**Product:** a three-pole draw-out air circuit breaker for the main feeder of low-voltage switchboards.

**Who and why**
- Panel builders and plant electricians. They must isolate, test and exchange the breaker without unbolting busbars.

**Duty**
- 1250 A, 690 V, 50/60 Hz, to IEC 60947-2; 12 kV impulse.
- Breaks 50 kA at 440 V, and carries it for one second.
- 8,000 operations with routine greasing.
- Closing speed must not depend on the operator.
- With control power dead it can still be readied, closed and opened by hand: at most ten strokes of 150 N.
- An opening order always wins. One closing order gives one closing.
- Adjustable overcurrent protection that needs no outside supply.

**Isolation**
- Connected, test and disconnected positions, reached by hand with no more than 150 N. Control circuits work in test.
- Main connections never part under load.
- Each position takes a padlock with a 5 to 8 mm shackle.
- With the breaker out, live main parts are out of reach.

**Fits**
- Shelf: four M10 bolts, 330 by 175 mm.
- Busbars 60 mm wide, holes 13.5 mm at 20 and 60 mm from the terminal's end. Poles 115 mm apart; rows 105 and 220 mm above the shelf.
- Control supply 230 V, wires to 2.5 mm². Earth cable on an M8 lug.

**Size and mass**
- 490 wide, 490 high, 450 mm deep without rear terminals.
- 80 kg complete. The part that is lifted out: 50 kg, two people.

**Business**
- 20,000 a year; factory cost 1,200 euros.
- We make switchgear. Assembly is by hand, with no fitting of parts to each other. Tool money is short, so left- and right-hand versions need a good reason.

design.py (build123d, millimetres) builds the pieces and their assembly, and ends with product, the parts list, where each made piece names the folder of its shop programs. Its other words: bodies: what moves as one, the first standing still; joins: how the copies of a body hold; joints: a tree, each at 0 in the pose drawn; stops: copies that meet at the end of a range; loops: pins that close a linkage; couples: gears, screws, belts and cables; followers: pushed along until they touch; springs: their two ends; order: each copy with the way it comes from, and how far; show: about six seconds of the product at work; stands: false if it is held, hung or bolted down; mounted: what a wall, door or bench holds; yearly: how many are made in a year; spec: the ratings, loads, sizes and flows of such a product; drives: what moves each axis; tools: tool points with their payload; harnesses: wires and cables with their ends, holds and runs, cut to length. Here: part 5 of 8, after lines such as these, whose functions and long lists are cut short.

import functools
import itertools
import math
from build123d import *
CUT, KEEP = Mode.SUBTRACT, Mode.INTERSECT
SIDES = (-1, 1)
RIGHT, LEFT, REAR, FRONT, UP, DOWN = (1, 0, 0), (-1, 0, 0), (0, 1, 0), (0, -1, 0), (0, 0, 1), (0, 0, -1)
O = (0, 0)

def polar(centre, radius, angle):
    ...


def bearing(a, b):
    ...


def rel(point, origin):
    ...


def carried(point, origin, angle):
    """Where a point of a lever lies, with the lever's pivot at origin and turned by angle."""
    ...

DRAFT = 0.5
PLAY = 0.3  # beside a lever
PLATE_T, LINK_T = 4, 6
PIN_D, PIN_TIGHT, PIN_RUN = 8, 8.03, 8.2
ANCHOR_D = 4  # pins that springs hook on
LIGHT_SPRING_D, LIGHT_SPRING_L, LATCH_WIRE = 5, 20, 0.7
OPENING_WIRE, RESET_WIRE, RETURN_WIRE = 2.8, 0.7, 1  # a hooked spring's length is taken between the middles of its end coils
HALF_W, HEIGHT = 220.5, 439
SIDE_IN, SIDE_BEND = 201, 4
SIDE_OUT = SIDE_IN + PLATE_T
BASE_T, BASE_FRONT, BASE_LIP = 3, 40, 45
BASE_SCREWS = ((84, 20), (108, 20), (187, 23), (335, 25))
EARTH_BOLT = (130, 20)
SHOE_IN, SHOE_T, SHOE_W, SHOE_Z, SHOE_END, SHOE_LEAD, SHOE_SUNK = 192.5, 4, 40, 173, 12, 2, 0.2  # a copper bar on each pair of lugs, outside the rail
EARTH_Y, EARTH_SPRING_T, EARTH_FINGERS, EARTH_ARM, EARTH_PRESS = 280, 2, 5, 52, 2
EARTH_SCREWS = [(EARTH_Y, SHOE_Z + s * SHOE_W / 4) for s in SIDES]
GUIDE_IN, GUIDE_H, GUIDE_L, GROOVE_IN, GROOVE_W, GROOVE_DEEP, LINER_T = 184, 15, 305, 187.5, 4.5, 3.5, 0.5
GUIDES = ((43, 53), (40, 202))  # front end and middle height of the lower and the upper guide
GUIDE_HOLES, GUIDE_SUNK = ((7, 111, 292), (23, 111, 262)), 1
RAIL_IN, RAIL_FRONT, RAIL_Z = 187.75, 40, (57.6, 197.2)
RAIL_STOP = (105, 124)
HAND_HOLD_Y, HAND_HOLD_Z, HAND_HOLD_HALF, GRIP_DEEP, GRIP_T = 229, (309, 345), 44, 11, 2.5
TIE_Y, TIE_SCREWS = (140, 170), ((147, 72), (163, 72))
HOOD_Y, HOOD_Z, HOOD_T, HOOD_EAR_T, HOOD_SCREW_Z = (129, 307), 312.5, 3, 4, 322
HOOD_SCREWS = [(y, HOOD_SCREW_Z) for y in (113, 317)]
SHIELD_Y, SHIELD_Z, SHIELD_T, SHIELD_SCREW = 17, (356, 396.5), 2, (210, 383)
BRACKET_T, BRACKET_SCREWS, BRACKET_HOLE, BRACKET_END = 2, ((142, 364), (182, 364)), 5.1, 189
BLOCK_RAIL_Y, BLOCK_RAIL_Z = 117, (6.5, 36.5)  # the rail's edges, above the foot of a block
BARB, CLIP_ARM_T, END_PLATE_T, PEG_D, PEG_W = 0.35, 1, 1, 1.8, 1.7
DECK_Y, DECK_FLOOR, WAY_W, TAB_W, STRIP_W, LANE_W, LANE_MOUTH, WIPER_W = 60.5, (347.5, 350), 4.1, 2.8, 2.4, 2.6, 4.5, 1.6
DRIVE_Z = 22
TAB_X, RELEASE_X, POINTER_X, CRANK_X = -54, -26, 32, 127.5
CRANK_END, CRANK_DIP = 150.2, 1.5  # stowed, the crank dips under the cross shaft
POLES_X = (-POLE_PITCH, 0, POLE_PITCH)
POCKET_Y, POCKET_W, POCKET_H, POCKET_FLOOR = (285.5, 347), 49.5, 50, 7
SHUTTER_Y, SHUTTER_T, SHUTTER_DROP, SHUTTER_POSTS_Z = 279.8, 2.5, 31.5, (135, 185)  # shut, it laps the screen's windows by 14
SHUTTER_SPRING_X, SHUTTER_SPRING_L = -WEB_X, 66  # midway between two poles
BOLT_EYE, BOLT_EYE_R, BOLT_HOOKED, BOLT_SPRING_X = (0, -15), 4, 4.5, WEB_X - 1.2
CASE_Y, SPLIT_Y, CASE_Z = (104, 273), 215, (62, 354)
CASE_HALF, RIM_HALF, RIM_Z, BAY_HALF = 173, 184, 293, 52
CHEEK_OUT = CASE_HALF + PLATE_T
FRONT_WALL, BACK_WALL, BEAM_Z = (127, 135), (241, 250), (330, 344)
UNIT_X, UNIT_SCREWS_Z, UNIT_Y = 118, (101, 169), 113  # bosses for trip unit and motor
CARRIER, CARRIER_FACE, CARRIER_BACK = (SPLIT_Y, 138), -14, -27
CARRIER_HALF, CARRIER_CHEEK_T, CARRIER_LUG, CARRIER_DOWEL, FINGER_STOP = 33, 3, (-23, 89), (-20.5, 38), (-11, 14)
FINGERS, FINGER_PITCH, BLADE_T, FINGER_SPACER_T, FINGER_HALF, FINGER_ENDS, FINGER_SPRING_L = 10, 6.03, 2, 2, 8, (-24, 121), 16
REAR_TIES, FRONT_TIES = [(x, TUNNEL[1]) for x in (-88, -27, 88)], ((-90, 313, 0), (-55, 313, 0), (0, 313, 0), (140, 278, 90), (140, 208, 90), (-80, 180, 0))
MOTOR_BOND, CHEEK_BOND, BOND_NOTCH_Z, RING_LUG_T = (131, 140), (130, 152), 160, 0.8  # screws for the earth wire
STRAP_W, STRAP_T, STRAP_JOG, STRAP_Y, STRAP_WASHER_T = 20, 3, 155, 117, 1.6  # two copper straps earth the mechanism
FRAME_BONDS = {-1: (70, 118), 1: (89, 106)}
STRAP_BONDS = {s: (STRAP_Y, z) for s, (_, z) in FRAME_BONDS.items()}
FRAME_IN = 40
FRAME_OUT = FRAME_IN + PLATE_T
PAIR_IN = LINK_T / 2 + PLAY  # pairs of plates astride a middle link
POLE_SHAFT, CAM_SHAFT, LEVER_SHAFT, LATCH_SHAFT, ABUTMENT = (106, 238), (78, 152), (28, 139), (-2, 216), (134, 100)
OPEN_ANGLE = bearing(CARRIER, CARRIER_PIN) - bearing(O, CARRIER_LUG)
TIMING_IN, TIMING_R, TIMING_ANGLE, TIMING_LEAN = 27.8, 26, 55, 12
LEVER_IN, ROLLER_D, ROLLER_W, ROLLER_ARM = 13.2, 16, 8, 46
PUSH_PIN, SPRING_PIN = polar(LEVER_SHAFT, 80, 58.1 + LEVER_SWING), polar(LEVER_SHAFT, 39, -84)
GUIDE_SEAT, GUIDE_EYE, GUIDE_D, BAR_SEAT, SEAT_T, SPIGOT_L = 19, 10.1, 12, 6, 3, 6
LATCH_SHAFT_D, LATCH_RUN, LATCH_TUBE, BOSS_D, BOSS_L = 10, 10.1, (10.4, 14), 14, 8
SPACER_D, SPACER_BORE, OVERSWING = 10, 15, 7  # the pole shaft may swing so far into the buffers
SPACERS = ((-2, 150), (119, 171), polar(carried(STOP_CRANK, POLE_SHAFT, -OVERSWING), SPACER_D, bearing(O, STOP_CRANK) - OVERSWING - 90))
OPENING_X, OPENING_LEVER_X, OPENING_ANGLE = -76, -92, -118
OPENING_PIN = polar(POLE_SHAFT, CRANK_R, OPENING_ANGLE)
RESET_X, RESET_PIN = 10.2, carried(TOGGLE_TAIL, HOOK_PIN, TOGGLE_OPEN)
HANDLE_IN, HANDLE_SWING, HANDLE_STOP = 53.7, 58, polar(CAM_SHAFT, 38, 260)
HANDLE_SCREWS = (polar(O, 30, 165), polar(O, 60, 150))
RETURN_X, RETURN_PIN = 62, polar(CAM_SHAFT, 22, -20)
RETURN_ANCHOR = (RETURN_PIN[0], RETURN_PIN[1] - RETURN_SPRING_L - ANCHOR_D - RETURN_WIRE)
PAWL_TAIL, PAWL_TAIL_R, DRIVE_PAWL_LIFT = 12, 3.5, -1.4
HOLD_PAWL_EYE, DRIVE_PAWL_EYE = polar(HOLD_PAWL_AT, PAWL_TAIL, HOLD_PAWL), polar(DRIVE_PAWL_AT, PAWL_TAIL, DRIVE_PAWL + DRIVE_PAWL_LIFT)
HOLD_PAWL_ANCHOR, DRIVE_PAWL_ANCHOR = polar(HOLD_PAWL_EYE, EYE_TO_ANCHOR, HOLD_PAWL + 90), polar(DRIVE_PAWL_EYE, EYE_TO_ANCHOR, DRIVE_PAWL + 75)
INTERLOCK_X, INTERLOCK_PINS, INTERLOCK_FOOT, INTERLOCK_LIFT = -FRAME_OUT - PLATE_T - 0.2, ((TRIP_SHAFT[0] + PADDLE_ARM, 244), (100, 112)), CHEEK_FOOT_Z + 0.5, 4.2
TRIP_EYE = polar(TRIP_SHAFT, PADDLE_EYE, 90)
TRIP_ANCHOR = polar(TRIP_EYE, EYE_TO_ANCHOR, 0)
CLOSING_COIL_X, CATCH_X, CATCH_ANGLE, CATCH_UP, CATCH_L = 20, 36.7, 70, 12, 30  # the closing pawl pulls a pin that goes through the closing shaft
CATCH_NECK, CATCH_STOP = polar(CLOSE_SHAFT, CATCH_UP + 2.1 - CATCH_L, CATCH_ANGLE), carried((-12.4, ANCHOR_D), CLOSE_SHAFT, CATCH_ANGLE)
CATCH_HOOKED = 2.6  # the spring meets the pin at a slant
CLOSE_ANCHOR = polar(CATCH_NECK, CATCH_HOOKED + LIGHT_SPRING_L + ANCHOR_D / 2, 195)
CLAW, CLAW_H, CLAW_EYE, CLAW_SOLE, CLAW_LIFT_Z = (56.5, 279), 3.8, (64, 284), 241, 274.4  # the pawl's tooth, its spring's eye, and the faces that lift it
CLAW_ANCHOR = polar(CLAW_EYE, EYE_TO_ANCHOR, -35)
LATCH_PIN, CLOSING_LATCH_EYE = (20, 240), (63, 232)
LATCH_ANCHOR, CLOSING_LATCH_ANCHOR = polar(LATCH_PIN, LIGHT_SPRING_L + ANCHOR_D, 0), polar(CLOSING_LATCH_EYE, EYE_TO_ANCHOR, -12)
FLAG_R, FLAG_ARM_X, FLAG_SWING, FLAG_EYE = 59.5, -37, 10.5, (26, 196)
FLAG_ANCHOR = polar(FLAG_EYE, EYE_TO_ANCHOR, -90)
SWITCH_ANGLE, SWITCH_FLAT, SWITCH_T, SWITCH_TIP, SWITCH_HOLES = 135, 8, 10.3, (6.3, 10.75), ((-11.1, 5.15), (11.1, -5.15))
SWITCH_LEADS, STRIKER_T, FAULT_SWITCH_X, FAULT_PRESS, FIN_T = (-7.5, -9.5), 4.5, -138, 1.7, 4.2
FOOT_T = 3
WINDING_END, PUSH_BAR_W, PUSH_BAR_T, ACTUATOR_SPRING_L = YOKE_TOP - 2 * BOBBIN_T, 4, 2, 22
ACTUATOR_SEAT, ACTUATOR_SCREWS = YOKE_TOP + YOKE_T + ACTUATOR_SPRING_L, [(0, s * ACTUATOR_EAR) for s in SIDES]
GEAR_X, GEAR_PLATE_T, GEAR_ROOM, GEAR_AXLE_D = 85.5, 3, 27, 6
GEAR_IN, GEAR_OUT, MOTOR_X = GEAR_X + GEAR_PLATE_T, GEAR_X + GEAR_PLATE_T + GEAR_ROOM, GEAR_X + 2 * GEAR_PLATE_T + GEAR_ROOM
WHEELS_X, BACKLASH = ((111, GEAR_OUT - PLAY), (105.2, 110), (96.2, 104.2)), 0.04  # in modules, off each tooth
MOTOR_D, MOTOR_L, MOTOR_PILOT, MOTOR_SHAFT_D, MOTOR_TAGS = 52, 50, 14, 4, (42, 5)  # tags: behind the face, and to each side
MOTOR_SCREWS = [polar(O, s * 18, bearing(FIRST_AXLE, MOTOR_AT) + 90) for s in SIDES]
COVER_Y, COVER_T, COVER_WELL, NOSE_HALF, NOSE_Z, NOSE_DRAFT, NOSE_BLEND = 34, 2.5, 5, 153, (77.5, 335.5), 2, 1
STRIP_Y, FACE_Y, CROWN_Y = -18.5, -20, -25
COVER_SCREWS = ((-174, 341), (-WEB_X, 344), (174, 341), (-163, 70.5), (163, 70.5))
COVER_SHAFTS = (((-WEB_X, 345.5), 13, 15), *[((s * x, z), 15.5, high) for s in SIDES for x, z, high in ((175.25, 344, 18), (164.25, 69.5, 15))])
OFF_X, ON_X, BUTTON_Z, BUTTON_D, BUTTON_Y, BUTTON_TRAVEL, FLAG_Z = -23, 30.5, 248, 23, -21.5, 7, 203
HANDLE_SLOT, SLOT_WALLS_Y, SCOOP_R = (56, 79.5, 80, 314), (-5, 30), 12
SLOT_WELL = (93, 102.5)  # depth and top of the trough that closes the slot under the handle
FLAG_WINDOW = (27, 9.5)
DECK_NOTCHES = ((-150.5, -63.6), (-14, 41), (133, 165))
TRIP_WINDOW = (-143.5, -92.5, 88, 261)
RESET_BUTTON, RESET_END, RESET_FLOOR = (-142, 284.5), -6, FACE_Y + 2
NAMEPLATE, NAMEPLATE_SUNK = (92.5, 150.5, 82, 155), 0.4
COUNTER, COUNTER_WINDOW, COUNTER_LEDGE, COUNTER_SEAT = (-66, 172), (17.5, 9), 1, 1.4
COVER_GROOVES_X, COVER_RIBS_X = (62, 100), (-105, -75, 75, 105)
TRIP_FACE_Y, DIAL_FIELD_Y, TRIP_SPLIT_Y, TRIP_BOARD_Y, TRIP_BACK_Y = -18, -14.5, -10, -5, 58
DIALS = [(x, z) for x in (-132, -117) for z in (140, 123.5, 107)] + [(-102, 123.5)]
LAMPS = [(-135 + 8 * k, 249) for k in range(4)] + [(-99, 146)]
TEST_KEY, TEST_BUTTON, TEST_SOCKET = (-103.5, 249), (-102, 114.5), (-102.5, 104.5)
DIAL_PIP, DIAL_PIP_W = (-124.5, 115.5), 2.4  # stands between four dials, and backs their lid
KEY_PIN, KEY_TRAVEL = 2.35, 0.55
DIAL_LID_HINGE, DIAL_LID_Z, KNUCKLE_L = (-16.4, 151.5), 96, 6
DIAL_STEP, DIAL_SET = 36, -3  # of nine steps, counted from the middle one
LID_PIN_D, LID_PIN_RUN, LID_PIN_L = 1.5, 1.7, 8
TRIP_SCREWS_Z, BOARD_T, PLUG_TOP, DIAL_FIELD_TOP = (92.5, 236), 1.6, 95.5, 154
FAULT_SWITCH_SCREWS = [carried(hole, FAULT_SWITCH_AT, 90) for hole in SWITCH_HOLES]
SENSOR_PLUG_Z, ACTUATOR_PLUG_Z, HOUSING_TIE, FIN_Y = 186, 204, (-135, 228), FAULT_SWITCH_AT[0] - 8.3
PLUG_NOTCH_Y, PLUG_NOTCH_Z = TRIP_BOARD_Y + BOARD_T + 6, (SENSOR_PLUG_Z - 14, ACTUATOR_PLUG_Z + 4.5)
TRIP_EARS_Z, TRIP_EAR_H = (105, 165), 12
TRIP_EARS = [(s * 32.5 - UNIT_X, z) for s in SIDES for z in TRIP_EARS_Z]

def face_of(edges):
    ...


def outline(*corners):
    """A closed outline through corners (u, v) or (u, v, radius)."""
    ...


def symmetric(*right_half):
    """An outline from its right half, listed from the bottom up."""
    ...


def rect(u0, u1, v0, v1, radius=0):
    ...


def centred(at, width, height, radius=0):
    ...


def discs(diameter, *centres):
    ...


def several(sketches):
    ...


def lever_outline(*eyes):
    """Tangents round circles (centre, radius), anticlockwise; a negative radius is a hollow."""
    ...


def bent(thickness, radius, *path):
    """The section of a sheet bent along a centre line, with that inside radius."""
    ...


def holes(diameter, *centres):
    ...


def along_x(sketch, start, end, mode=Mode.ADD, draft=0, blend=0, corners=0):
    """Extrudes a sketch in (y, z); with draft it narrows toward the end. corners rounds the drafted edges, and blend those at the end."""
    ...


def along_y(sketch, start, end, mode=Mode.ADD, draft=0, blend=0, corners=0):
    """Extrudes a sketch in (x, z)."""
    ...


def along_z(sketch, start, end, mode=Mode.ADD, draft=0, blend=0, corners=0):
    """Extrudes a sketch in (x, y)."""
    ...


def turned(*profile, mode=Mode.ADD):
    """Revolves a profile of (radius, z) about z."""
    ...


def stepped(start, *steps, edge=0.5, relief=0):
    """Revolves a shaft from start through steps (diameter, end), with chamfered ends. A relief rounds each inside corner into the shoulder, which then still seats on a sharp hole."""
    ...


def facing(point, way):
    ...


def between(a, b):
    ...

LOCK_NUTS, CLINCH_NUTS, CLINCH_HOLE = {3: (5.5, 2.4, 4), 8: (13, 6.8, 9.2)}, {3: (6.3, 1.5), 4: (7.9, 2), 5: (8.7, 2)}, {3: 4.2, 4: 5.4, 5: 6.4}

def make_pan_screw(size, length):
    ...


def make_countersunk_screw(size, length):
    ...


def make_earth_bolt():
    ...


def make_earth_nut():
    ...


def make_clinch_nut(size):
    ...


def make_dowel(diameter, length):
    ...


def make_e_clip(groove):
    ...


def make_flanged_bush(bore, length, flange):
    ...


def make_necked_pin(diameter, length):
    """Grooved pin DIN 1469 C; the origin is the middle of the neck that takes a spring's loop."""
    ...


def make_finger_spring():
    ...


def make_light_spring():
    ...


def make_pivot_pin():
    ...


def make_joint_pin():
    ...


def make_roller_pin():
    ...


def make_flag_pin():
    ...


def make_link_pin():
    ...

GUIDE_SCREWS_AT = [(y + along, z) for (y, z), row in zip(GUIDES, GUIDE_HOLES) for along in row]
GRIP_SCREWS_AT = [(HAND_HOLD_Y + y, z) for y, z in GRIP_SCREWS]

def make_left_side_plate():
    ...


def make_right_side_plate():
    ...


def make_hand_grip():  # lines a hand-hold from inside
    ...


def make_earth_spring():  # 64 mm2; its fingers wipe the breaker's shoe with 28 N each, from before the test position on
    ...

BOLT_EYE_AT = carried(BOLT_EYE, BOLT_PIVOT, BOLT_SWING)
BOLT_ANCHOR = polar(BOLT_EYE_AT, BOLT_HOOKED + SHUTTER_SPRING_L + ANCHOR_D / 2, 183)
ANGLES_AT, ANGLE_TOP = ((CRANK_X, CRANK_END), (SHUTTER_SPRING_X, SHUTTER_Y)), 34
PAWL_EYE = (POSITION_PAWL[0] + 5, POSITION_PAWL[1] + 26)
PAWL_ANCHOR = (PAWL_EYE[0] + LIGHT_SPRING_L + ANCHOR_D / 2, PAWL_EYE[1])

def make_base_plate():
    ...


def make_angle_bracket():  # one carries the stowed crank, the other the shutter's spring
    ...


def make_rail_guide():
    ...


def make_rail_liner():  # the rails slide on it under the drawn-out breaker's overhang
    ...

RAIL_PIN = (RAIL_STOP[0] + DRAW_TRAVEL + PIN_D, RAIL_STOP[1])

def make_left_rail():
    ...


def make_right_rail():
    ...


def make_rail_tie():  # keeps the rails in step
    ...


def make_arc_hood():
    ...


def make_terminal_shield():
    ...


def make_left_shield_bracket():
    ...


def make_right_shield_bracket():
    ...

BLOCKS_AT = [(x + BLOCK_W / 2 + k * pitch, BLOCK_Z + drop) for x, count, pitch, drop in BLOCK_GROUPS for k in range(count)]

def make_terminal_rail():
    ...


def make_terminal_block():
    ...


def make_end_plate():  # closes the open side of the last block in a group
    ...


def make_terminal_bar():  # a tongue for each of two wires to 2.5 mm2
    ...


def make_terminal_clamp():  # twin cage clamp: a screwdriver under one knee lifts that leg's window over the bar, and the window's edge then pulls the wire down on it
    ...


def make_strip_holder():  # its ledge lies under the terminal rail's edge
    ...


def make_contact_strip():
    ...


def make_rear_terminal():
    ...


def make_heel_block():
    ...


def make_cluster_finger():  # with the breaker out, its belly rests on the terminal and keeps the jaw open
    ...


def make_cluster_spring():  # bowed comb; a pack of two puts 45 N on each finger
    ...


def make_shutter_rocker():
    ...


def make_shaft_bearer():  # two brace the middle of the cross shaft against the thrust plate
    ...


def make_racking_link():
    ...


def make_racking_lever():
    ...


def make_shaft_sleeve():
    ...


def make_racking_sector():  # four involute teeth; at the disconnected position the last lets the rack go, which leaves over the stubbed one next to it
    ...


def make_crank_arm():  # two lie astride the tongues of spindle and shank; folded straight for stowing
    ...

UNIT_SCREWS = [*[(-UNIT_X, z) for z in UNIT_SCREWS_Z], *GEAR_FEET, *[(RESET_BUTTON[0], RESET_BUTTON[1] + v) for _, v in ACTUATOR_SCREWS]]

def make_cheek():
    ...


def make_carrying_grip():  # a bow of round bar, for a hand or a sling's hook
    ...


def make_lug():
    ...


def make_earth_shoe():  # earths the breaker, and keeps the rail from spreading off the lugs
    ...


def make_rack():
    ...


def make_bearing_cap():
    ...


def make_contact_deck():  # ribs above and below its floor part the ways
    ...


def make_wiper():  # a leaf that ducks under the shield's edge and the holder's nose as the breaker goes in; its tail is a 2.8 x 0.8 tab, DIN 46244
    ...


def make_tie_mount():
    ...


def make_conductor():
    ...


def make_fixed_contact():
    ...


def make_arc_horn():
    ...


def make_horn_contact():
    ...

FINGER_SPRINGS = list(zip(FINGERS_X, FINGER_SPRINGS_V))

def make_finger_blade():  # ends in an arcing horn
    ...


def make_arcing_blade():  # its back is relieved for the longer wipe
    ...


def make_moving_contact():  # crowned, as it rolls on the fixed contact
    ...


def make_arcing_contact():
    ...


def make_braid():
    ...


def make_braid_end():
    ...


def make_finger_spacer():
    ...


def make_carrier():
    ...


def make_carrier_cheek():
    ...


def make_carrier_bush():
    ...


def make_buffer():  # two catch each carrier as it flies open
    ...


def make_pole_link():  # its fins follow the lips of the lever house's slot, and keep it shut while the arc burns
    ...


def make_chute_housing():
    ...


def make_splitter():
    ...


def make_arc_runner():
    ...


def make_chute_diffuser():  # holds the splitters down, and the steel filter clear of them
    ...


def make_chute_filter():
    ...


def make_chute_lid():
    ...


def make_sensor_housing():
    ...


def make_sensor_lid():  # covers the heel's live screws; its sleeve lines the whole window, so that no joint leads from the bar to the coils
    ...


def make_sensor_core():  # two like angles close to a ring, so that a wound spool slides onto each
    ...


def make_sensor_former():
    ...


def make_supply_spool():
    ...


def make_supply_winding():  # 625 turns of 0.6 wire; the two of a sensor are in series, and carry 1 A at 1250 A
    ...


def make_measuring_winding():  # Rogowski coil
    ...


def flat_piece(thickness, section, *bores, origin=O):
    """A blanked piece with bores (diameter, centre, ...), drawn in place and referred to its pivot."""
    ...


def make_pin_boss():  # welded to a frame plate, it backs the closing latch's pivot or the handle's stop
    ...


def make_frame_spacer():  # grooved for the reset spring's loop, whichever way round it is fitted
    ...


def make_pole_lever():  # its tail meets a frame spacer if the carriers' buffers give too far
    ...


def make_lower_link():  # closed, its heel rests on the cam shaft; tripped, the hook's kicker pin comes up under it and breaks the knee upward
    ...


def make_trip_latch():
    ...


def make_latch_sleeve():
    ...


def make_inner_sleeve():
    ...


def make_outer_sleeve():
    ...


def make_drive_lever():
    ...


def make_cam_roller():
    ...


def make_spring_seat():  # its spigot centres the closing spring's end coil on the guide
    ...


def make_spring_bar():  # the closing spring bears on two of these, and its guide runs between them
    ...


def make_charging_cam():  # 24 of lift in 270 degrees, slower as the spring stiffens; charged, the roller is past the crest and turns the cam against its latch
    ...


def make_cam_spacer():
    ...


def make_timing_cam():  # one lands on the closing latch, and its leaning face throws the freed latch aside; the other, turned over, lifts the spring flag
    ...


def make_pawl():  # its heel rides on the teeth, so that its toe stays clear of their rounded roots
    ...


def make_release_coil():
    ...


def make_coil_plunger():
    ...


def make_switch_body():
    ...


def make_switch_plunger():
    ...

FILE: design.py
def make_motor():
    (tags, apart), r, pilot = MOTOR_TAGS, MOTOR_D / 2, (MOTOR_PILOT - 0.05) / 2
    with BuildPart() as motor:
        turned((0, MOTOR_L), (9, MOTOR_L, 1), (9, MOTOR_L - 3), (r, MOTOR_L - 3, 2), (r, 0, 2), (pilot, 0), (pilot, -1.2), (0, -1.2))
        along_z(discs(MOTOR_SHAFT_D + 0.05, O), -1.2, MOTOR_L - 2, CUT)
        along_z(discs(4, *MOTOR_SCREWS), 0, 7, CUT)
        along_y(several(centred((s * apart, tags), 0.5, 2.8) for s in SIDES), r - 1, r + 4)
    return motor.part


def make_motor_shaft():
    with BuildPart() as shaft:
        stepped(WHEELS_X[0][0] - MOTOR_X, (MOTOR_SHAFT_D, MOTOR_L - 2), edge=0.3)
    return shaft.part


# ---------------------------------------------------------------- breaker: front

SHIELD_EDGE = ((-75, 342), (-82, 300), (-87, 260), (-89, 220), (-87.5, 185), (-83, 150), (-75, 124), (-62, 108), (-40, 103), (-15, 106), (10, 116), (35, 130), (57, 146), (81, 168), (115, 200), (160, 248))
CROWN_R, CROWN_Z, STRIP_X = 2600, 210, -91


def crown(z):
    return CROWN_Y + (z - CROWN_Z) ** 2 / (2 * CROWN_R)


def shield_outline(inset):
    """The raised, crowned field of the cover; it runs out at the top and on the right."""
    last = len(SHIELD_EDGE) - 1
    points = [Vector(polar(point, inset, bearing(SHIELD_EDGE[max(k - 1, 0)], SHIELD_EDGE[min(k + 1, last)]) + 90)) for k, point in enumerate(SHIELD_EDGE)]
    corner = Vector(170, 350)
    return face_of([Edge.make_spline(points), Edge.make_line(points[-1], corner), Edge.make_line(corner, points[0])])


def cover_form(wall):
    """The outside of the cover or, with a wall, the room inside it."""
    spread = (COVER_Y - FACE_Y) * math.tan(math.radians(NOSE_DRAFT)) - wall
    sides = ((CASE_HALF, 61 + wall), (CASE_HALF, 171.5 + wall), (183.5, 183 + wall), (183.5, 199 - wall), (177.5, 201 - wall), (177.5, 264 + wall), (180.3, 265 + wall), (180.3, 288 + wall),
             (RIM_HALF, RIM_Z + wall), (RIM_HALF, CASE_Z[1] - wall))
    with BuildPart() as field:
        loft([Plane.XZ.offset(-y - wall) * shield_outline(inset + wall) for y, inset in ((FACE_Y + 1, -2), (CROWN_Y - 1, 1.5))], ruled=True)
        along_x(discs(2 * CROWN_R, (CROWN_Y + wall + CROWN_R, CROWN_Z)), -HALF_W, HALF_W, KEEP)
        along_z(outline((-HALF_W, STRIP_Y + wall), (STRIP_X + wall - 1, STRIP_Y + wall), (STRIP_X + wall - 0.5, FACE_Y + wall), (HALF_W, FACE_Y + wall), (HALF_W, CASE_Y[0]), (-HALF_W, CASE_Y[0])), 0, HEIGHT)
    with BuildPart() as form:
        along_y(rect(-NOSE_HALF - spread, NOSE_HALF + spread, NOSE_Z[0] - spread, NOSE_Z[1] + spread, 3.5), COVER_Y + wall, CROWN_Y - 1, draft=NOSE_DRAFT)
        add(field.part, mode=KEEP)
        if not wall:
            foremost = [face for face in form.faces() if face.bounding_box().min.Y < STRIP_Y + 0.1]
            flanks = {edge for face in foremost if face.bounding_box().max.Y > 0 for edge in face.edges()}
            fillet([edge for face in foremost if face.center().Y < STRIP_Y + 0.1 and face.normal_at().Y < -0.95 for edge in face.edges() if edge in flanks], NOSE_BLEND)
        along_y(symmetric(*[(x - wall, z) for x, z in sides]), CASE_Y[0], COVER_Y + wall, draft=DRAFT)
    return form.part


def finger_scoop(radius):
    way = Vector(22.5, -10, 13)
    return Solid.make_cylinder(radius, 60, Plane(Vector(HANDLE_SLOT[1], -27, 284) - way, z_dir=way))


def screw_shafts(wall):
    """Box ribs on the cover's walls carry the screws' pull to the case."""
    return several(centred(at, wide - 2 * wall, high - 2 * wall) for at, wide, high in COVER_SHAFTS)


def make_front_cover():
    t, (x0, x1, z0, z1), back, seat, front = COVER_T, HANDLE_SLOT, CASE_Y[0], COVER_Y + COVER_WELL, CROWN_Y - 1
    with BuildPart() as room:
        add(cover_form(t))
        with BuildPart(mode=CUT):  # walls of the handle's slot; the left and the lower one end before the ratchet
            along_y(rect(x0 - t, x1 + t + 0.2, z0 - 8, z1 + t + 0.2), front, SLOT_WALLS_Y[1], draft=DRAFT)
            along_y(outline((0, 0), (x1 - 1, 0), (x1 - 1, z0 + t), (x0 + t, z0 + t), (x0 + t, HEIGHT), (0, HEIGHT)), SLOT_WALLS_Y[1], SLOT_WALLS_Y[0], CUT, DRAFT)
        with BuildPart(mode=CUT):
            add(finger_scoop(SCOOP_R + t))
            along_y(rect(x1, NOSE_HALF, *NOSE_Z), front, 0, KEEP)
    with BuildPart() as cover:
        add(cover_form(0))
        add(room.part, mode=CUT)
        with BuildPart(mode=CUT):
            add(finger_scoop(SCOOP_R))
            along_y(rect(x1 - 1, NOSE_HALF, *NOSE_Z), front, 0, KEEP)
        along_y(rect(x0 - t + 0.3, x1 + t - 0.3, z0 - t + 0.3, SLOT_WELL[1]), SLOT_WALLS_Y[0], SLOT_WELL[0], draft=DRAFT)
        along_y(rect(*HANDLE_SLOT), front, SLOT_WELL[0] - t, CUT, DRAFT)
        along_y(several(centred((x, CASE_Z[1]), 0.8, 1.2) for x in COVER_GROOVES_X), back, COVER_Y, CUT, -DRAFT)
        along_y(several(rect(x - 1.1, x + 1.1, CASE_Z[0], CASE_Z[0] + 6) for x in COVER_RIBS_X), COVER_Y + 1, back - 10, draft=DRAFT)
        along_y(screw_shafts(0), COVER_Y + 1, back, draft=DRAFT, corners=t)
        along_y(screw_shafts(t - 0.1), COVER_Y + t, back, CUT, -DRAFT, corners=1)
        along_y(discs(17.5, *COVER_SCREWS), COVER_Y + 1, seat + t, draft=DRAFT)
        along_y(discs(14.8, *COVER_SCREWS), seat, front, CUT, -DRAFT)
        along_y(discs(5.4, *COVER_SCREWS), seat, seat + t, CUT)
        along_y(several(rect(*notch, CASE_Z[1] - 4, CASE_Z[1] + 1) for notch in DECK_NOTCHES), DECK_Y - 0.5, back, CUT, -DRAFT)  # for the contact decks
        along_y(centred((INTERLOCK_X + PLATE_T / 2, CASE_Z[0]), 8, 6), back, back - 11, CUT, 1)  # for the interlock bar
        buttons, windows = [(x, BUTTON_Z) for x in (OFF_X, ON_X)], [centred((x, FLAG_Z), *FLAG_WINDOW) for x in (OFF_X, ON_X)]
        along_y(several([rect(*TRIP_WINDOW, 1), discs(9, RESET_BUTTON), discs(BUTTON_D + 1, *buttons), *windows, centred(COUNTER, *COUNTER_WINDOW)]), front, STRIP_Y + t, CUT)
        with BuildSketch(mode=Mode.PRIVATE) as guard_seat:  # for a lockable guard over the buttons
            add(lever_outline((buttons[0], 14.2), (buttons[1], 14.2)))
            add(several(centred(((OFF_X + ON_X) / 2, BUTTON_Z + s * 14.2), 21, 2.8) for s in SIDES), mode=CUT)
        along_y(guard_seat.sketch, front, crown(BUTTON_Z) + 1, CUT)
        along_y(discs(29, (OFF_X, FLAG_Z)), front, crown(FLAG_Z) + 0.8, CUT)
        along_y(centred(COUNTER, COUNTER_WINDOW[0] + 2 * COUNTER_LEDGE, COUNTER_WINDOW[1]), front, crown(COUNTER[1]) + COUNTER_SEAT, CUT)
        along_y(rect(102, 143, 262, 276), front, crown(269) + 0.5, CUT)  # field for a badge
        along_y(rect(*[edge + s * 0.5 for edge, s in zip(NAMEPLATE, 2 * SIDES)], 1.5), FACE_Y, FACE_Y + NAMEPLATE_SUNK, CUT)  # and for the rating label
        with BuildSketch(mode=Mode.PRIVATE) as knock_out:  # for a key lock
            add(discs(24, (-66.5, 289)))
            holes(22.4, (-66.5, 289))
        along_y(knock_out.sketch, front, crown(289) + 1.2, CUT)
    return cover.part


def make_counter_blank():  # clips into the window of the optional operation counter
    edge, half, catch = COUNTER_WINDOW[0] / 2, COUNTER_WINDOW[1] / 2 - 0.15, COVER_T - COUNTER_SEAT + 0.1
    section = symmetric((edge + COUNTER_LEDGE - 0.15, -1.1), (edge + COUNTER_LEDGE - 0.15, 0), (edge, 0), (edge, catch), (edge + BARB, catch), (edge + BARB, catch + 0.4),
                        (edge - 0.1, catch + 2.5), (edge - 1.2, catch + 2.5), (edge - 1.2, 0, 0.5))
    with BuildPart() as blank:
        along_z(section, -half, half, draft=DRAFT)
    return blank.part


def make_flag_pane():  # closes a flag's window from behind
    (wide, high), seat = FLAG_WINDOW, crown(FLAG_Z - FLAG_WINDOW[1]) + COVER_T
    with BuildPart() as pane:
        along_y(centred(O, wide + 4, high + 4, 1), seat, seat + 1)
        along_y(centred(O, wide - 0.2, high - 0.2, 0.3), seat, seat - 1)
    return pane.part


def make_nameplate():
    with BuildPart() as label:
        along_y(rect(*NAMEPLATE, 1), FACE_Y + NAMEPLATE_SUNK, FACE_Y + NAMEPLATE_SUNK - 0.2)
    return label.part


def make_charging_handle():
    wide, wall = HANDLE_SLOT[1] - 1.5 - HANDLE_IN - PLATE_T, 3
    corners = ((FACE_Y, 308, 0), (FACE_Y, 204, 8), (-9, 162, 80), (6.5, 134, 80), (25, 106, 5), (35, 111, 5), (59, 150, 8), (59, 168, 8), (34, 194, 20), (6, 215, 20), (0, 308, 4))
    section = outline(*[(*rel(corner, CAM_SHAFT), corner[2]) for corner in corners])
    with BuildPart() as handle:
        along_z(section, 0, wide, draft=DRAFT)
        with BuildSketch(mode=Mode.PRIVATE) as pockets:  # ribbed, and open to the right for the fingers
            add(section)
            offset(amount=-wall)
            add(several(rect(-110, 0, z, z + 1.5) for z in (-18, 16, 46, 76, 106)), mode=CUT)
            offset(amount=-1.5)
            offset(amount=1.5)
        along_z(pockets.sketch, wide, wall, CUT, DRAFT, 0.8)
        along_z(discs(13, *HANDLE_SCREWS), 1, PLATE_T)
        along_z(discs(4.3, *HANDLE_SCREWS), 0, PLATE_T, CUT)
    return handle.part


def make_reset_button():
    with BuildPart() as button:
        turned((0, FACE_Y), (3.6, FACE_Y, 1), (3.75, RESET_END), (0, RESET_END))
        along_z(centred(O, PUSH_BAR_W - 0.08, PUSH_BAR_T - 0.08), RESET_END, RESET_FLOOR, CUT)
        along_z(discs(5, O), RESET_END, RESET_FLOOR + 5, CUT, DRAFT)
    return button.part


def trip_outline(inset, radius=1):
    x0, x1, z0, z1 = TRIP_WINDOW
    return rect(x0 + inset, x1 - inset, z0 + inset, z1 - inset, radius)


TRIP_SCREWS = [(-UNIT_X, z) for z in TRIP_SCREWS_Z]
DIAL_FIELD_X = (TRIP_WINDOW[0] + 1.8, TRIP_WINDOW[1] - 1.8)


def make_trip_face():
    (x0, x1), field = DIAL_FIELD_X, DIAL_FIELD_Y
    with BuildPart() as face:
        along_y(trip_outline(0.3), TRIP_SPLIT_Y, TRIP_FACE_Y, draft=DRAFT)
        along_y(rect(x0, x1, TRIP_WINDOW[2], DIAL_FIELD_TOP), field, TRIP_FACE_Y, CUT, -DRAFT)
        along_y(trip_outline(2.1), TRIP_SPLIT_Y, field + 2, CUT, DRAFT)
        along_y(rect(x0 + 0.5, x1 - 0.5, DIAL_FIELD_TOP + 2, TRIP_WINDOW[3] - 2.3), field + 2, TRIP_FACE_Y + 2, CUT, DRAFT)
        along_y(discs(6.5, TRIP_SCREWS[0]), field + 1, TRIP_SPLIT_Y, draft=DRAFT)
        along_y(discs(6.5, TRIP_SCREWS[1]), TRIP_FACE_Y + 1, TRIP_BOARD_Y, draft=DRAFT)
        along_y(discs(2.3, TRIP_SCREWS[1]), TRIP_BOARD_Y, TRIP_FACE_Y + 2, CUT, DRAFT)
        for diameter, centres in ((7.4, DIALS), (3.2, [*LAMPS, TRIP_SCREWS[0]]), (8.4, [TEST_KEY]), (4.4, [TEST_BUTTON]), (13.4, [TEST_SOCKET])):
            along_y(discs(diameter, *centres), TRIP_FACE_Y, TRIP_SPLIT_Y, CUT)
        ticks = [centred((5.2, 0), 1.6, 0.5).rotate(Axis.Z, 90 + DIAL_STEP * k).translate(dial) for dial in DIALS for k in range(-4, 5)]
        along_y(several(ticks), field, field + 0.3, CUT)
        along_y(centred(DIAL_PIP, DIAL_PIP_W, DIAL_PIP_W, 0.3), field, TRIP_FACE_Y + 1.6, draft=1)
        along_y(rect(x0, x1, DIAL_LID_HINGE[1] - 1.5, DIAL_LID_HINGE[1] + 1.5), field, field + 0.3, CUT)  # room for the lid's knuckles
        along_x(discs(LID_PIN_D, DIAL_LID_HINGE), *TRIP_WINDOW[:2], CUT)
    return face.part


def make_trip_housing():
    seat, top, ears, fin = TRIP_BOARD_Y + BOARD_T, TRIP_WINDOW[3], TRIP_EARS_Z, FAULT_SWITCH_X + SWITCH_T
    with BuildPart() as housing:
        along_y(trip_outline(0.3), TRIP_SPLIT_Y, TRIP_BACK_Y, draft=DRAFT)
        along_y(several(centred((-UNIT_X, z), 76, TRIP_EAR_H, 4) for z in ears), TRIP_BACK_Y, TRIP_BACK_Y - FOOT_T)
        with BuildPart():  # pads, on which the mould's core shuts ahead of the ears
            along_y(several(centred((-UNIT_X, z), 76, TRIP_EAR_H) for z in ears), TRIP_BACK_Y - FOOT_T, TRIP_SPLIT_Y, draft=-DRAFT)
            along_z(symmetric((25.25, TRIP_SPLIT_Y), (25.85, TRIP_BACK_Y - FOOT_T)).translate((-UNIT_X, 0)), 0, top, KEEP)
        along_y(rect(fin, fin + FIN_T, top - 1.5, RESET_BUTTON[1] + 9), FIN_Y, FIN_Y + 22, draft=DRAFT)  # carries the fault switch
        along_x(outline((TRIP_SPLIT_Y, top - 1.5), (FIN_Y, top - 1.5), (FIN_Y, top + 0.1), (TRIP_SPLIT_Y, top - 0.25)), fin, fin + FIN_T)
        along_y(trip_outline(2, 1.5), TRIP_SPLIT_Y, TRIP_BACK_Y - 2, CUT, 2 * DRAFT)
        along_y(discs(7.4, TRIP_SCREWS[0]), TRIP_BACK_Y - 1, seat, draft=DRAFT)
        along_y(centred((-UNIT_X, TRIP_SCREWS_Z[0] - 1.5), 7.8, 4), TRIP_BACK_Y - 1, seat, draft=DRAFT)
        along_y(rect(-UNIT_X - 7, 7 - UNIT_X, TRIP_WINDOW[2] + 1, TRIP_WINDOW[2] + 12), TRIP_BACK_Y - 1, seat + 11, draft=DRAFT)
        along_y(discs(12, TRIP_SCREWS[1]), TRIP_BACK_Y - 1, seat, draft=DRAFT)
        along_y(centred((-UNIT_X, TRIP_WINDOW[2]), 10.4, 20.4, 1.5), TRIP_BACK_Y, seat + 13, CUT, DRAFT, 0.8)
        along_y(discs(8, TRIP_SCREWS[1]), TRIP_BACK_Y, seat + 2, CUT, DRAFT)
        along_y(discs(3.2, TRIP_SCREWS[1]), seat, seat + 2, CUT)
        along_y(discs(2.3, TRIP_SCREWS[0]), seat, seat + 11, CUT, DRAFT)
        along_y(discs(4.5, *TRIP_EARS), TRIP_BACK_Y, TRIP_BACK_Y - FOOT_T, CUT)
        along_x(discs(3.2, *FAULT_SWITCH_SCREWS), fin, fin + FIN_T, CUT)
        along_y(rect(TRIP_WINDOW[1] - 4, TRIP_WINDOW[1], *PLUG_NOTCH_Z), TRIP_SPLIT_Y, PLUG_NOTCH_Y, CUT, DRAFT)  # for the plugs of sensors and actuator
        along_y(several(centred((HOUSING_TIE[0] + s * 3, HOUSING_TIE[1]), 2, 4) for s in SIDES), TRIP_BACK_Y, TRIP_BACK_Y - 2, CUT)  # bridge for a cable tie
    return housing.part


def make_trip_bracket():
    front, back = TRIP_BACK_Y + FOOT_T / 2, UNIT_Y - FOOT_T / 2
    with BuildPart() as bracket:
        along_z(bent(FOOT_T, FOOT_T, *[(u - UNIT_X, y) for u, y in ((-39, front), (-16, front), (-16, back), (16, back), (16, front), (39, front))]), UNIT_SCREWS_Z[0] - 7, UNIT_SCREWS_Z[1] + 7)
        along_x(rect(front + 10, back - 10, 108, 162, 6), -UNIT_X - 20, 20 - UNIT_X, CUT)
        along_y(discs(CLINCH_HOLE[4], *TRIP_EARS), TRIP_BACK_Y, TRIP_BACK_Y + FOOT_T, CUT)
        along_y(discs(5.3, *UNIT_SCREWS[:2]), UNIT_Y, UNIT_Y - FOOT_T, CUT)
    return bracket.part


def make_trip_board():
    with BuildSketch() as section:
        add(trip_outline(2.4))
        with Locations((-UNIT_X, TRIP_SCREWS_Z[0] - 3)):
            SlotCenterToCenter(6, 3.2, 90, mode=CUT)
    return flat_piece(BOARD_T, section.sketch, (3.2, TRIP_SCREWS[1]), origin=(-UNIT_X, TRIP_WINDOW[2]))


def make_dial_switch():
    with BuildPart() as switch:
        along_z(centred(O, 10, 10), 0, 5)
        turned((0, 1), (3.05, 1), (3.05, 3), (2.05, 3), (2.05, 5), (0, 5), mode=CUT)
    return switch.part


def make_dial():
    top = TRIP_BOARD_Y - DIAL_FIELD_Y + 0.8
    with BuildPart() as dial:
        stepped(1, (6, 3), (4, 5.2), (7, top), edge=0.3)
        along_z(symmetric((0.45, -2.8), (0.45, 1), (1.3, 1), (0, 3)), top, top - 1.2, CUT)
    return dial.part


def key(cap, skirt, panel):
    """Its shoulder lies under the panel, and its pin over a tact switch on the board, which pushes it back; the skirt lands on the board and spares the switch."""
    shoulder, top = TRIP_BOARD_Y - panel - 2, TRIP_BOARD_Y - TRIP_FACE_Y + 0.6
    with BuildPart() as piece:
        turned((0, KEY_TRAVEL), (skirt / 2, KEY_TRAVEL), (skirt / 2 - 0.1, shoulder), (cap / 2, shoulder), (cap / 2 - 0.1, top, 0.5), (0, top))
        along_z(discs(skirt - 2, O) - discs(1.6, O), KEY_TRAVEL, shoulder - 0.8, CUT, 1)
        along_z(discs(3, O), 0, KEY_PIN, CUT)
    return piece.part


def make_test_key():
    return key(8, 9.8, TRIP_FACE_Y)


def make_test_button():
    return key(4, 6.8, DIAL_FIELD_Y)


def make_lamp():
    with BuildPart() as lamp:
        turned((0, 0), (2.2, 0), (2.2, 6.5), (1.5, 6.5), (1.5, 11, 1.4), (0, 11))
    return lamp.part


def make_test_socket():
    top = TRIP_BOARD_Y - DIAL_FIELD_Y + 1.6
    with BuildPart() as socket:
        along_z(discs(13, O), 0, top)
        turned((4.3, top - 6), (5.5, top - 6), (5.5, top), (4.3, top), mode=CUT)
        along_z(discs(1.2, O, *[polar(O, 2.6, 60 * k) for k in range(6)]), top, top - 6, CUT)
    return socket.part


def make_dial_lid():
    (x0, x1), (y, z) = DIAL_FIELD_X, DIAL_LID_HINGE
    with BuildPart() as lid:
        along_x(rect(TRIP_FACE_Y - y, TRIP_FACE_Y + 1.4 - y, DIAL_LID_Z - z, -0.9), x0 + 0.2, x1 - 0.2)
        for end, s in ((x0 + 0.2, 1), (x1 - 0.2, -1)):
            along_x(discs(3.8, O), end, end + s * KNUCKLE_L)
        along_x(discs(LID_PIN_RUN, O), x0, x1, CUT)
        along_y(discs(5, (TEST_BUTTON[0], TEST_BUTTON[1] - z)), 0, TRIP_FACE_Y - y, CUT)
    return lid.part


PLUG_Z, PLUG_FACE, PLUG_SEAT = (TRIP_WINDOW[2] + 0.4, PLUG_TOP), TRIP_FACE_Y - 0.5, DIAL_FIELD_Y - 1
PLUG_CAP_HALF, PLUG_CAP_Y, PLUG_CAP_PEGS = 7, PLUG_FACE + 0.5, [(s * 5.1 - UNIT_X, sum(PLUG_Z) / 2) for s in SIDES]

def make_rating_plug():
    (x0, x1), (low, top) = DIAL_FIELD_X, PLUG_Z
    with BuildPart() as plug:
        along_y(rect(x0 + 0.1, x1 - 0.1, low, top, 0.5), DIAL_FIELD_Y, PLUG_FACE, draft=1)
        along_y(centred(TRIP_SCREWS[0], 2 * PLUG_CAP_HALF + 0.3, 10), PLUG_FACE, PLUG_CAP_Y, CUT)
        along_y(centred(TRIP_SCREWS[0], 6.2, 10), PLUG_FACE, PLUG_SEAT, CUT)
        along_y(several([discs(3.2, TRIP_SCREWS[0]), discs(PEG_D, *PLUG_CAP_PEGS)]), PLUG_FACE, DIAL_FIELD_Y, CUT)
        along_y(several(rect(*ends, low + 1.4, top - 1.4, 0.8) for ends in ((x0 + 1.5, -UNIT_X - 7.6), (7.6 - UNIT_X, x1 - 1.5))), DIAL_FIELD_Y, PLUG_FACE + 1.4, CUT, 1, 0.5)
    return plug.part


def make_plug_cap():  # seals the rating plug's screw
    with BuildPart() as cap:
        along_y(rect(-UNIT_X - PLUG_CAP_HALF, PLUG_CAP_HALF - UNIT_X, *PLUG_Z, 0.4), PLUG_CAP_Y, PLUG_CAP_Y - 0.9)
        along_y(centred((-UNIT_X, PLUG_Z[0]), 3, 2, 0.6), PLUG_CAP_Y, PLUG_CAP_Y - 0.9, CUT)
        along_y(discs(PEG_D + 0.08, *PLUG_CAP_PEGS), PLUG_CAP_Y, PLUG_CAP_Y + 2.5, blend=0.4)
    return cap.part


# ---------------------------------------------------------------- places


def pair(inner, thickness):
    """The undersides of two like plates, left and right of the middle."""
    return -inner - thickness, inner


def outward(s, x, point):
    return facing((s * x, *point), (s, 0, 0))


def inward(s, x, point):
    return facing((s * x, *point), (-s, 0, 0))


def from_front(y, point):
    return facing((point[0], y, point[1]), FRONT)


def from_rear(y, point):
    return facing((point[0], y, point[1]), REAR)


def handed(s, x, y, z):
    return Location((s * x, y, z), (0, 90 - 90 * s, 0))


def span(x, a, b, off_a, off_b, wire=0):
    """The ends of a spring that lies between two pins or seats."""
    return (x, *polar(a, off_a + wire / 2, bearing(a, b))), (x, *polar(b, off_b + wire / 2, bearing(b, a)))


def radial(x, centre, radius, angle):
    """Places a pin that runs from that radius toward a shaft's centre."""
    return between((x, *polar(centre, radius, angle)), (x, *centre))


def on_carrier(point):
    return carried(point, CARRIER, OPEN_ANGLE)


HOME, ACTUATOR, HOOKED = Location(), from_front(UNIT_Y, RESET_BUTTON), ANCHOR_D / 2
CRANK = Location((CRANK_X, 0, DRIVE_Z), (-CRANK_DIP, 0, 0))
CLUSTER_Y, ROCKER_IN = sum(POCKET_Y) / 2, SIDE_IN - PLATE_T - PLAY
PAIR_OUT, CHEEK_HALF, LEVER_OUT = PAIR_IN + PLATE_T, CARRIER_HALF + CARRIER_CHEEK_T, LEVER_IN + PLATE_T
HOLD_PAWL_X, DRIVE_PAWL_X, LOCK_X = FRAME_OUT + 0.2, HANDLE_IN - PLATE_T - 0.2, FRAME_IN - PLATE_T - 0.2
HOLD_SPRING_X, DRIVE_SPRING_X = HOLD_PAWL_X + 2.5, DRIVE_PAWL_X + 1.5
LATCH_SPRING_X, TRIP_SPRING_X = -TIMING_IN - PLATE_T / 2, OFF_X + 2
TIE_MOUNTS = [*[from_rear(BACK_WALL[1], at) * Rot(0, 0, 180) for at in REAR_TIES], *[from_front(FRONT_WALL[0], at) * Rot(0, 0, at[2]) for at in FRONT_TIES]]
BONDS = from_front(UNIT_Y - GEAR_PLATE_T, MOTOR_BOND), outward(1, CHEEK_OUT, CHEEK_BOND)
STRAP_ENDS = [outward(s, x + STRAP_T, bonds[s]) for x, bonds in ((FRAME_OUT, FRAME_BONDS), (CHEEK_OUT, STRAP_BONDS)) for s in SIDES]
SPRING_WAY = bearing(SPRING_PIN, ABUTMENT)
LIGHT_SPRINGS = (  # bodies, and the ends of the spring between them
    ("position pawl", "cradle", ((*PAWL_EYE, 5.6), (PAWL_ANCHOR[0] - HOOKED, PAWL_ANCHOR[1], 5.6))),
    ("trip shaft", "breaker", span(TRIP_SPRING_X, TRIP_EYE, TRIP_ANCHOR, PAWL_TAIL_R, HOOKED)),
    ("closing shaft", "breaker", span(CATCH_X, CATCH_NECK, CLOSE_ANCHOR, CATCH_HOOKED, HOOKED)),
    ("holding pawl", "breaker", span(HOLD_SPRING_X, HOLD_PAWL_EYE, HOLD_PAWL_ANCHOR, PAWL_TAIL_R, HOOKED)),
    ("driving pawl", "handle", span(DRIVE_SPRING_X, DRIVE_PAWL_EYE, DRIVE_PAWL_ANCHOR, PAWL_TAIL_R, HOOKED)),
    ("closing pawl", "breaker", span(CATCH_X, CLAW_EYE, CLAW_ANCHOR, PAWL_TAIL_R, HOOKED)),
    ("contact flag", "breaker", span(FLAG_ARM_X, FLAG_EYE, FLAG_ANCHOR, PAWL_TAIL_R, HOOKED)),
)
LATCH_SPRINGS = (
    ("trip latch", "breaker", span(0, LATCH_PIN, LATCH_ANCHOR, HOOKED, HOOKED, LATCH_WIRE)),
    ("closing latch", "breaker", span(LATCH_SPRING_X, CLOSING_LATCH_EYE, CLOSING_LATCH_ANCHOR, PAWL_TAIL_R, HOOKED, LATCH_WIRE)),
)
POLE_SPRINGS = [
    (f"carrier {p}", f"finger {(p - 1) * FINGERS + k}", [(x + u, *on_carrier((-FINGER_HALF - along, v))) for along in (FINGER_SPRING_L, 0)])
    for p, x in enumerate(POLES_X, 1) for k, (u, v) in enumerate(FINGER_SPRINGS, 1)
]
SPRINGS = {
    "Shutter spring": ("cradle", "shutter", [(SHUTTER_SPRING_X, SHUTTER_Y + SHUTTER_T / 2, ANGLE_TOP + up) for up in (0, SHUTTER_SPRING_L)]),
    "Bolt spring": ("shutter bolt", "cradle", span(BOLT_SPRING_X, BOLT_EYE_AT, BOLT_ANCHOR, BOLT_HOOKED, HOOKED)),
    "Closing spring": ("spring guide", "breaker", span(0, SPRING_PIN, ABUTMENT, GUIDE_SEAT + SEAT_T, BAR_SEAT + SEAT_T)),
    "Opening spring": ("pole shaft", "breaker", span(OPENING_X, OPENING_PIN, LATCH_SHAFT, PIN_D / 2, LATCH_SHAFT_D / 2, OPENING_WIRE)),
    "Reset spring": ("toggle", "breaker", span(RESET_X, RESET_PIN, SPACERS[1], HOOKED, SPACER_D / 2, RESET_WIRE)),
    "Return spring": ("handle", "breaker", span(RETURN_X, RETURN_PIN, RETURN_ANCHOR, HOOKED, HOOKED, RETURN_WIRE)),
    "Actuator spring": ("breaker", "actuator plunger", [(RESET_BUTTON[0], UNIT_Y - ACTUATOR_SEAT + back, RESET_BUTTON[1]) for back in (ACTUATOR_SPRING_L, 0)]),
}

if __name__ == "__main__":
    pan, sunk, dowel, necked, e_clip, bush = make_pan_screw, make_countersunk_screw, make_dowel, make_necked_pin, make_e_clip, make_flanged_bush
    earth_spring, rail_guide, angle_bracket, shutter_rocker = make_earth_spring(), make_rail_guide(), make_angle_bracket(), make_shutter_rocker()
    hand_grip, end_plate, shaft_bearer, buffer, pin_boss, latch_sleeve = make_hand_grip(), make_end_plate(), make_shaft_bearer(), make_buffer(), make_pin_boss(), make_latch_sleeve()
    terminal_block, terminal_clamp, strip_holder, wiper = make_terminal_block(), make_terminal_clamp(), make_strip_holder(), make_wiper()
    rear_terminal, heel_block, cluster_finger, cluster_spring = make_rear_terminal(), make_heel_block(), make_cluster_finger(), make_cluster_spring()
    racking_link, racking_lever, racking_sector, shaft_sleeve = make_racking_link(), make_racking_lever(), make_racking_sector(), make_shaft_sleeve()
    cheek, lug, rack, bearing_cap, contact_deck, contact_strip = make_cheek(), make_lug(), make_rack(), make_bearing_cap(), make_contact_deck(), make_contact_strip()
    conductor, fixed_contact, arc_horn, finger_blade, moving_contact = make_conductor(), make_fixed_contact(), make_arc_horn(), make_finger_blade(), make_moving_contact()
    arcing_blade, arcing_contact, horn_contact, finger_spacer = make_arcing_blade(), make_arcing_contact(), make_horn_contact(), make_finger_spacer()
    braid, braid_end, carrier, carrier_cheek, pole_link, finger_spring = make_braid(), make_braid_end(), make_carrier(), make_carrier_cheek(), make_pole_link(), make_finger_spring()
    chute_housing, splitter, arc_runner, chute_filter, chute_lid = make_chute_housing(), make_splitter(), make_arc_runner(), make_chute_filter(), make_chute_lid()
    sensor_housing, sensor_core, sensor_former = make_sensor_housing(), make_sensor_core(), make_sensor_former()
    supply_winding, measuring_winding, light_spring = make_supply_winding(), make_measuring_winding(), make_light_spring()
    supply_spool, sensor_lid, chute_diffuser, carrying_grip, flag_pane = make_supply_spool(), make_sensor_lid(), make_chute_diffuser(), make_carrying_grip(), make_flag_pane()
    pivot_pin, roller_pin, joint_pin, flag_pin, link_pin = make_pivot_pin(), make_roller_pin(), make_joint_pin(), make_flag_pin(), make_link_pin()
    frame_spacer, pole_lever, lower_link, trip_latch = make_frame_spacer(), make_pole_lever(), make_lower_link(), make_trip_latch()
    inner_sleeve, outer_sleeve, drive_lever, cam_roller = make_inner_sleeve(), make_outer_sleeve(), make_drive_lever(), make_cam_roller()
    charging_cam, cam_spacer, timing_cam, pawl = make_charging_cam(), make_cam_spacer(), make_timing_cam(), make_pawl()
    release_coil, coil_plunger, switch_body, switch_plunger = make_release_coil(), make_coil_plunger(), make_switch_body(), make_switch_plunger()
    spring_bar, dial_switch, dial, lamp, tie_mount = make_spring_bar(), make_dial_switch(), make_dial(), make_lamp(), make_tie_mount()
    crank_arm, spring_seat, carrier_bush, earth_shoe, terminal_bar = make_crank_arm(), make_spring_seat(), make_carrier_bush(), make_earth_shoe(), make_terminal_bar()
    assembly = Compound(children=[
        HOME * make_base_plate(),  # Base plate-1
        HOME * make_left_side_plate(),  # Left side plate-1
        HOME * make_right_side_plate(),  # Right side plate-1
        *[inward(s, SIDE_IN - BASE_T, at) * pan(6, 8) for s in SIDES for at in BASE_SCREWS],  # Base screw
        outward(1, SIDE_OUT, EARTH_BOLT) * make_earth_bolt(),  # Earth bolt-1
        inward(1, SIDE_IN - BASE_T, EARTH_BOLT) * make_earth_nut(),  # Earth nut-1
        *[handed(s, SIDE_IN, EARTH_Y, SHOE_Z) * earth_spring for s in SIDES],  # Earth spring
        *[inward(s, SIDE_IN - EARTH_SPRING_T, at) * pan(6, 6) for s in SIDES for at in EARTH_SCREWS],  # Earth screw
        *[Location((s * SIDE_IN, HAND_HOLD_Y, 0), (0, 0, 90 - 90 * s)) * hand_grip for s in SIDES],  # Hand grip
        *[inward(s, SIDE_IN - GRIP_T, at) * pan(4, 6) for s in SIDES for at in GRIP_SCREWS_AT],  # Grip screw
        *[handed(s, GUIDE_IN, *at) * rail_guide for s in SIDES for at in GUIDES],  # Rail guide
        *[inward(s, GUIDE_IN + GUIDE_SUNK, at) * sunk(5, 20) for s in SIDES for at in GUIDE_SCREWS_AT],  # Guide screw
        *[Location((s * (GROOVE_IN + GROOVE_W / 2), y, z - side * (GUIDE_H / 2 - GROOVE_DEEP + LINER_T / 2))) * make_rail_liner() for s in SIDES for side, (y, z) in zip(SIDES, GUIDES)],  # Rail liner
        HOME * make_left_rail(),  # Left rail-1
        HOME * make_right_rail(),  # Right rail-1
        HOME * make_rail_tie(),  # Rail tie-1
        *[inward(s, RAIL_IN - BRACKET_T, at) * pan(4, 6) for s in SIDES for at in TIE_SCREWS],  # Tie screw
        *[outward(s, RAIL_IN, RAIL_PIN) * dowel(8, 12) for s in SIDES],  # Rail pin
        *[inward(s, SIDE_OUT, RAIL_STOP) * dowel(8, 12) for s in SIDES],  # Rail stop
        HOME * make_arc_hood(),  # Arc hood-1
        *[outward(s, SIDE_OUT + HOOD_EAR_T, at) * pan(4, 8) for s in SIDES for at in HOOD_SCREWS],  # Hood screw
        HOME * make_terminal_shield(),  # Terminal shield-1
        *[from_front(SHIELD_Y, (s * SHIELD_SCREW[0], SHIELD_SCREW[1])) * pan(4, 6) for s in SIDES],  # Shield screw
        *[from_rear(SHIELD_Y + SHIELD_T + BRACKET_T, (s * SHIELD_SCREW[0], SHIELD_SCREW[1])) * make_clinch_nut(4) for s in SIDES],  # Shield nut
        HOME * make_left_shield_bracket(),  # Left shield bracket-1
        HOME * make_right_shield_bracket(),  # Right shield bracket-1
        HOME * make_terminal_rail(),  # Terminal rail-1
        *[inward(s, SIDE_IN - 2 * BRACKET_T, at) * pan(5, 8) for s in SIDES for at in BRACKET_SCREWS],  # Bracket screw
        *[Location((x, BLOCK_RAIL_Y, z)) * terminal_block for x, z in BLOCKS_AT],  # Terminal block
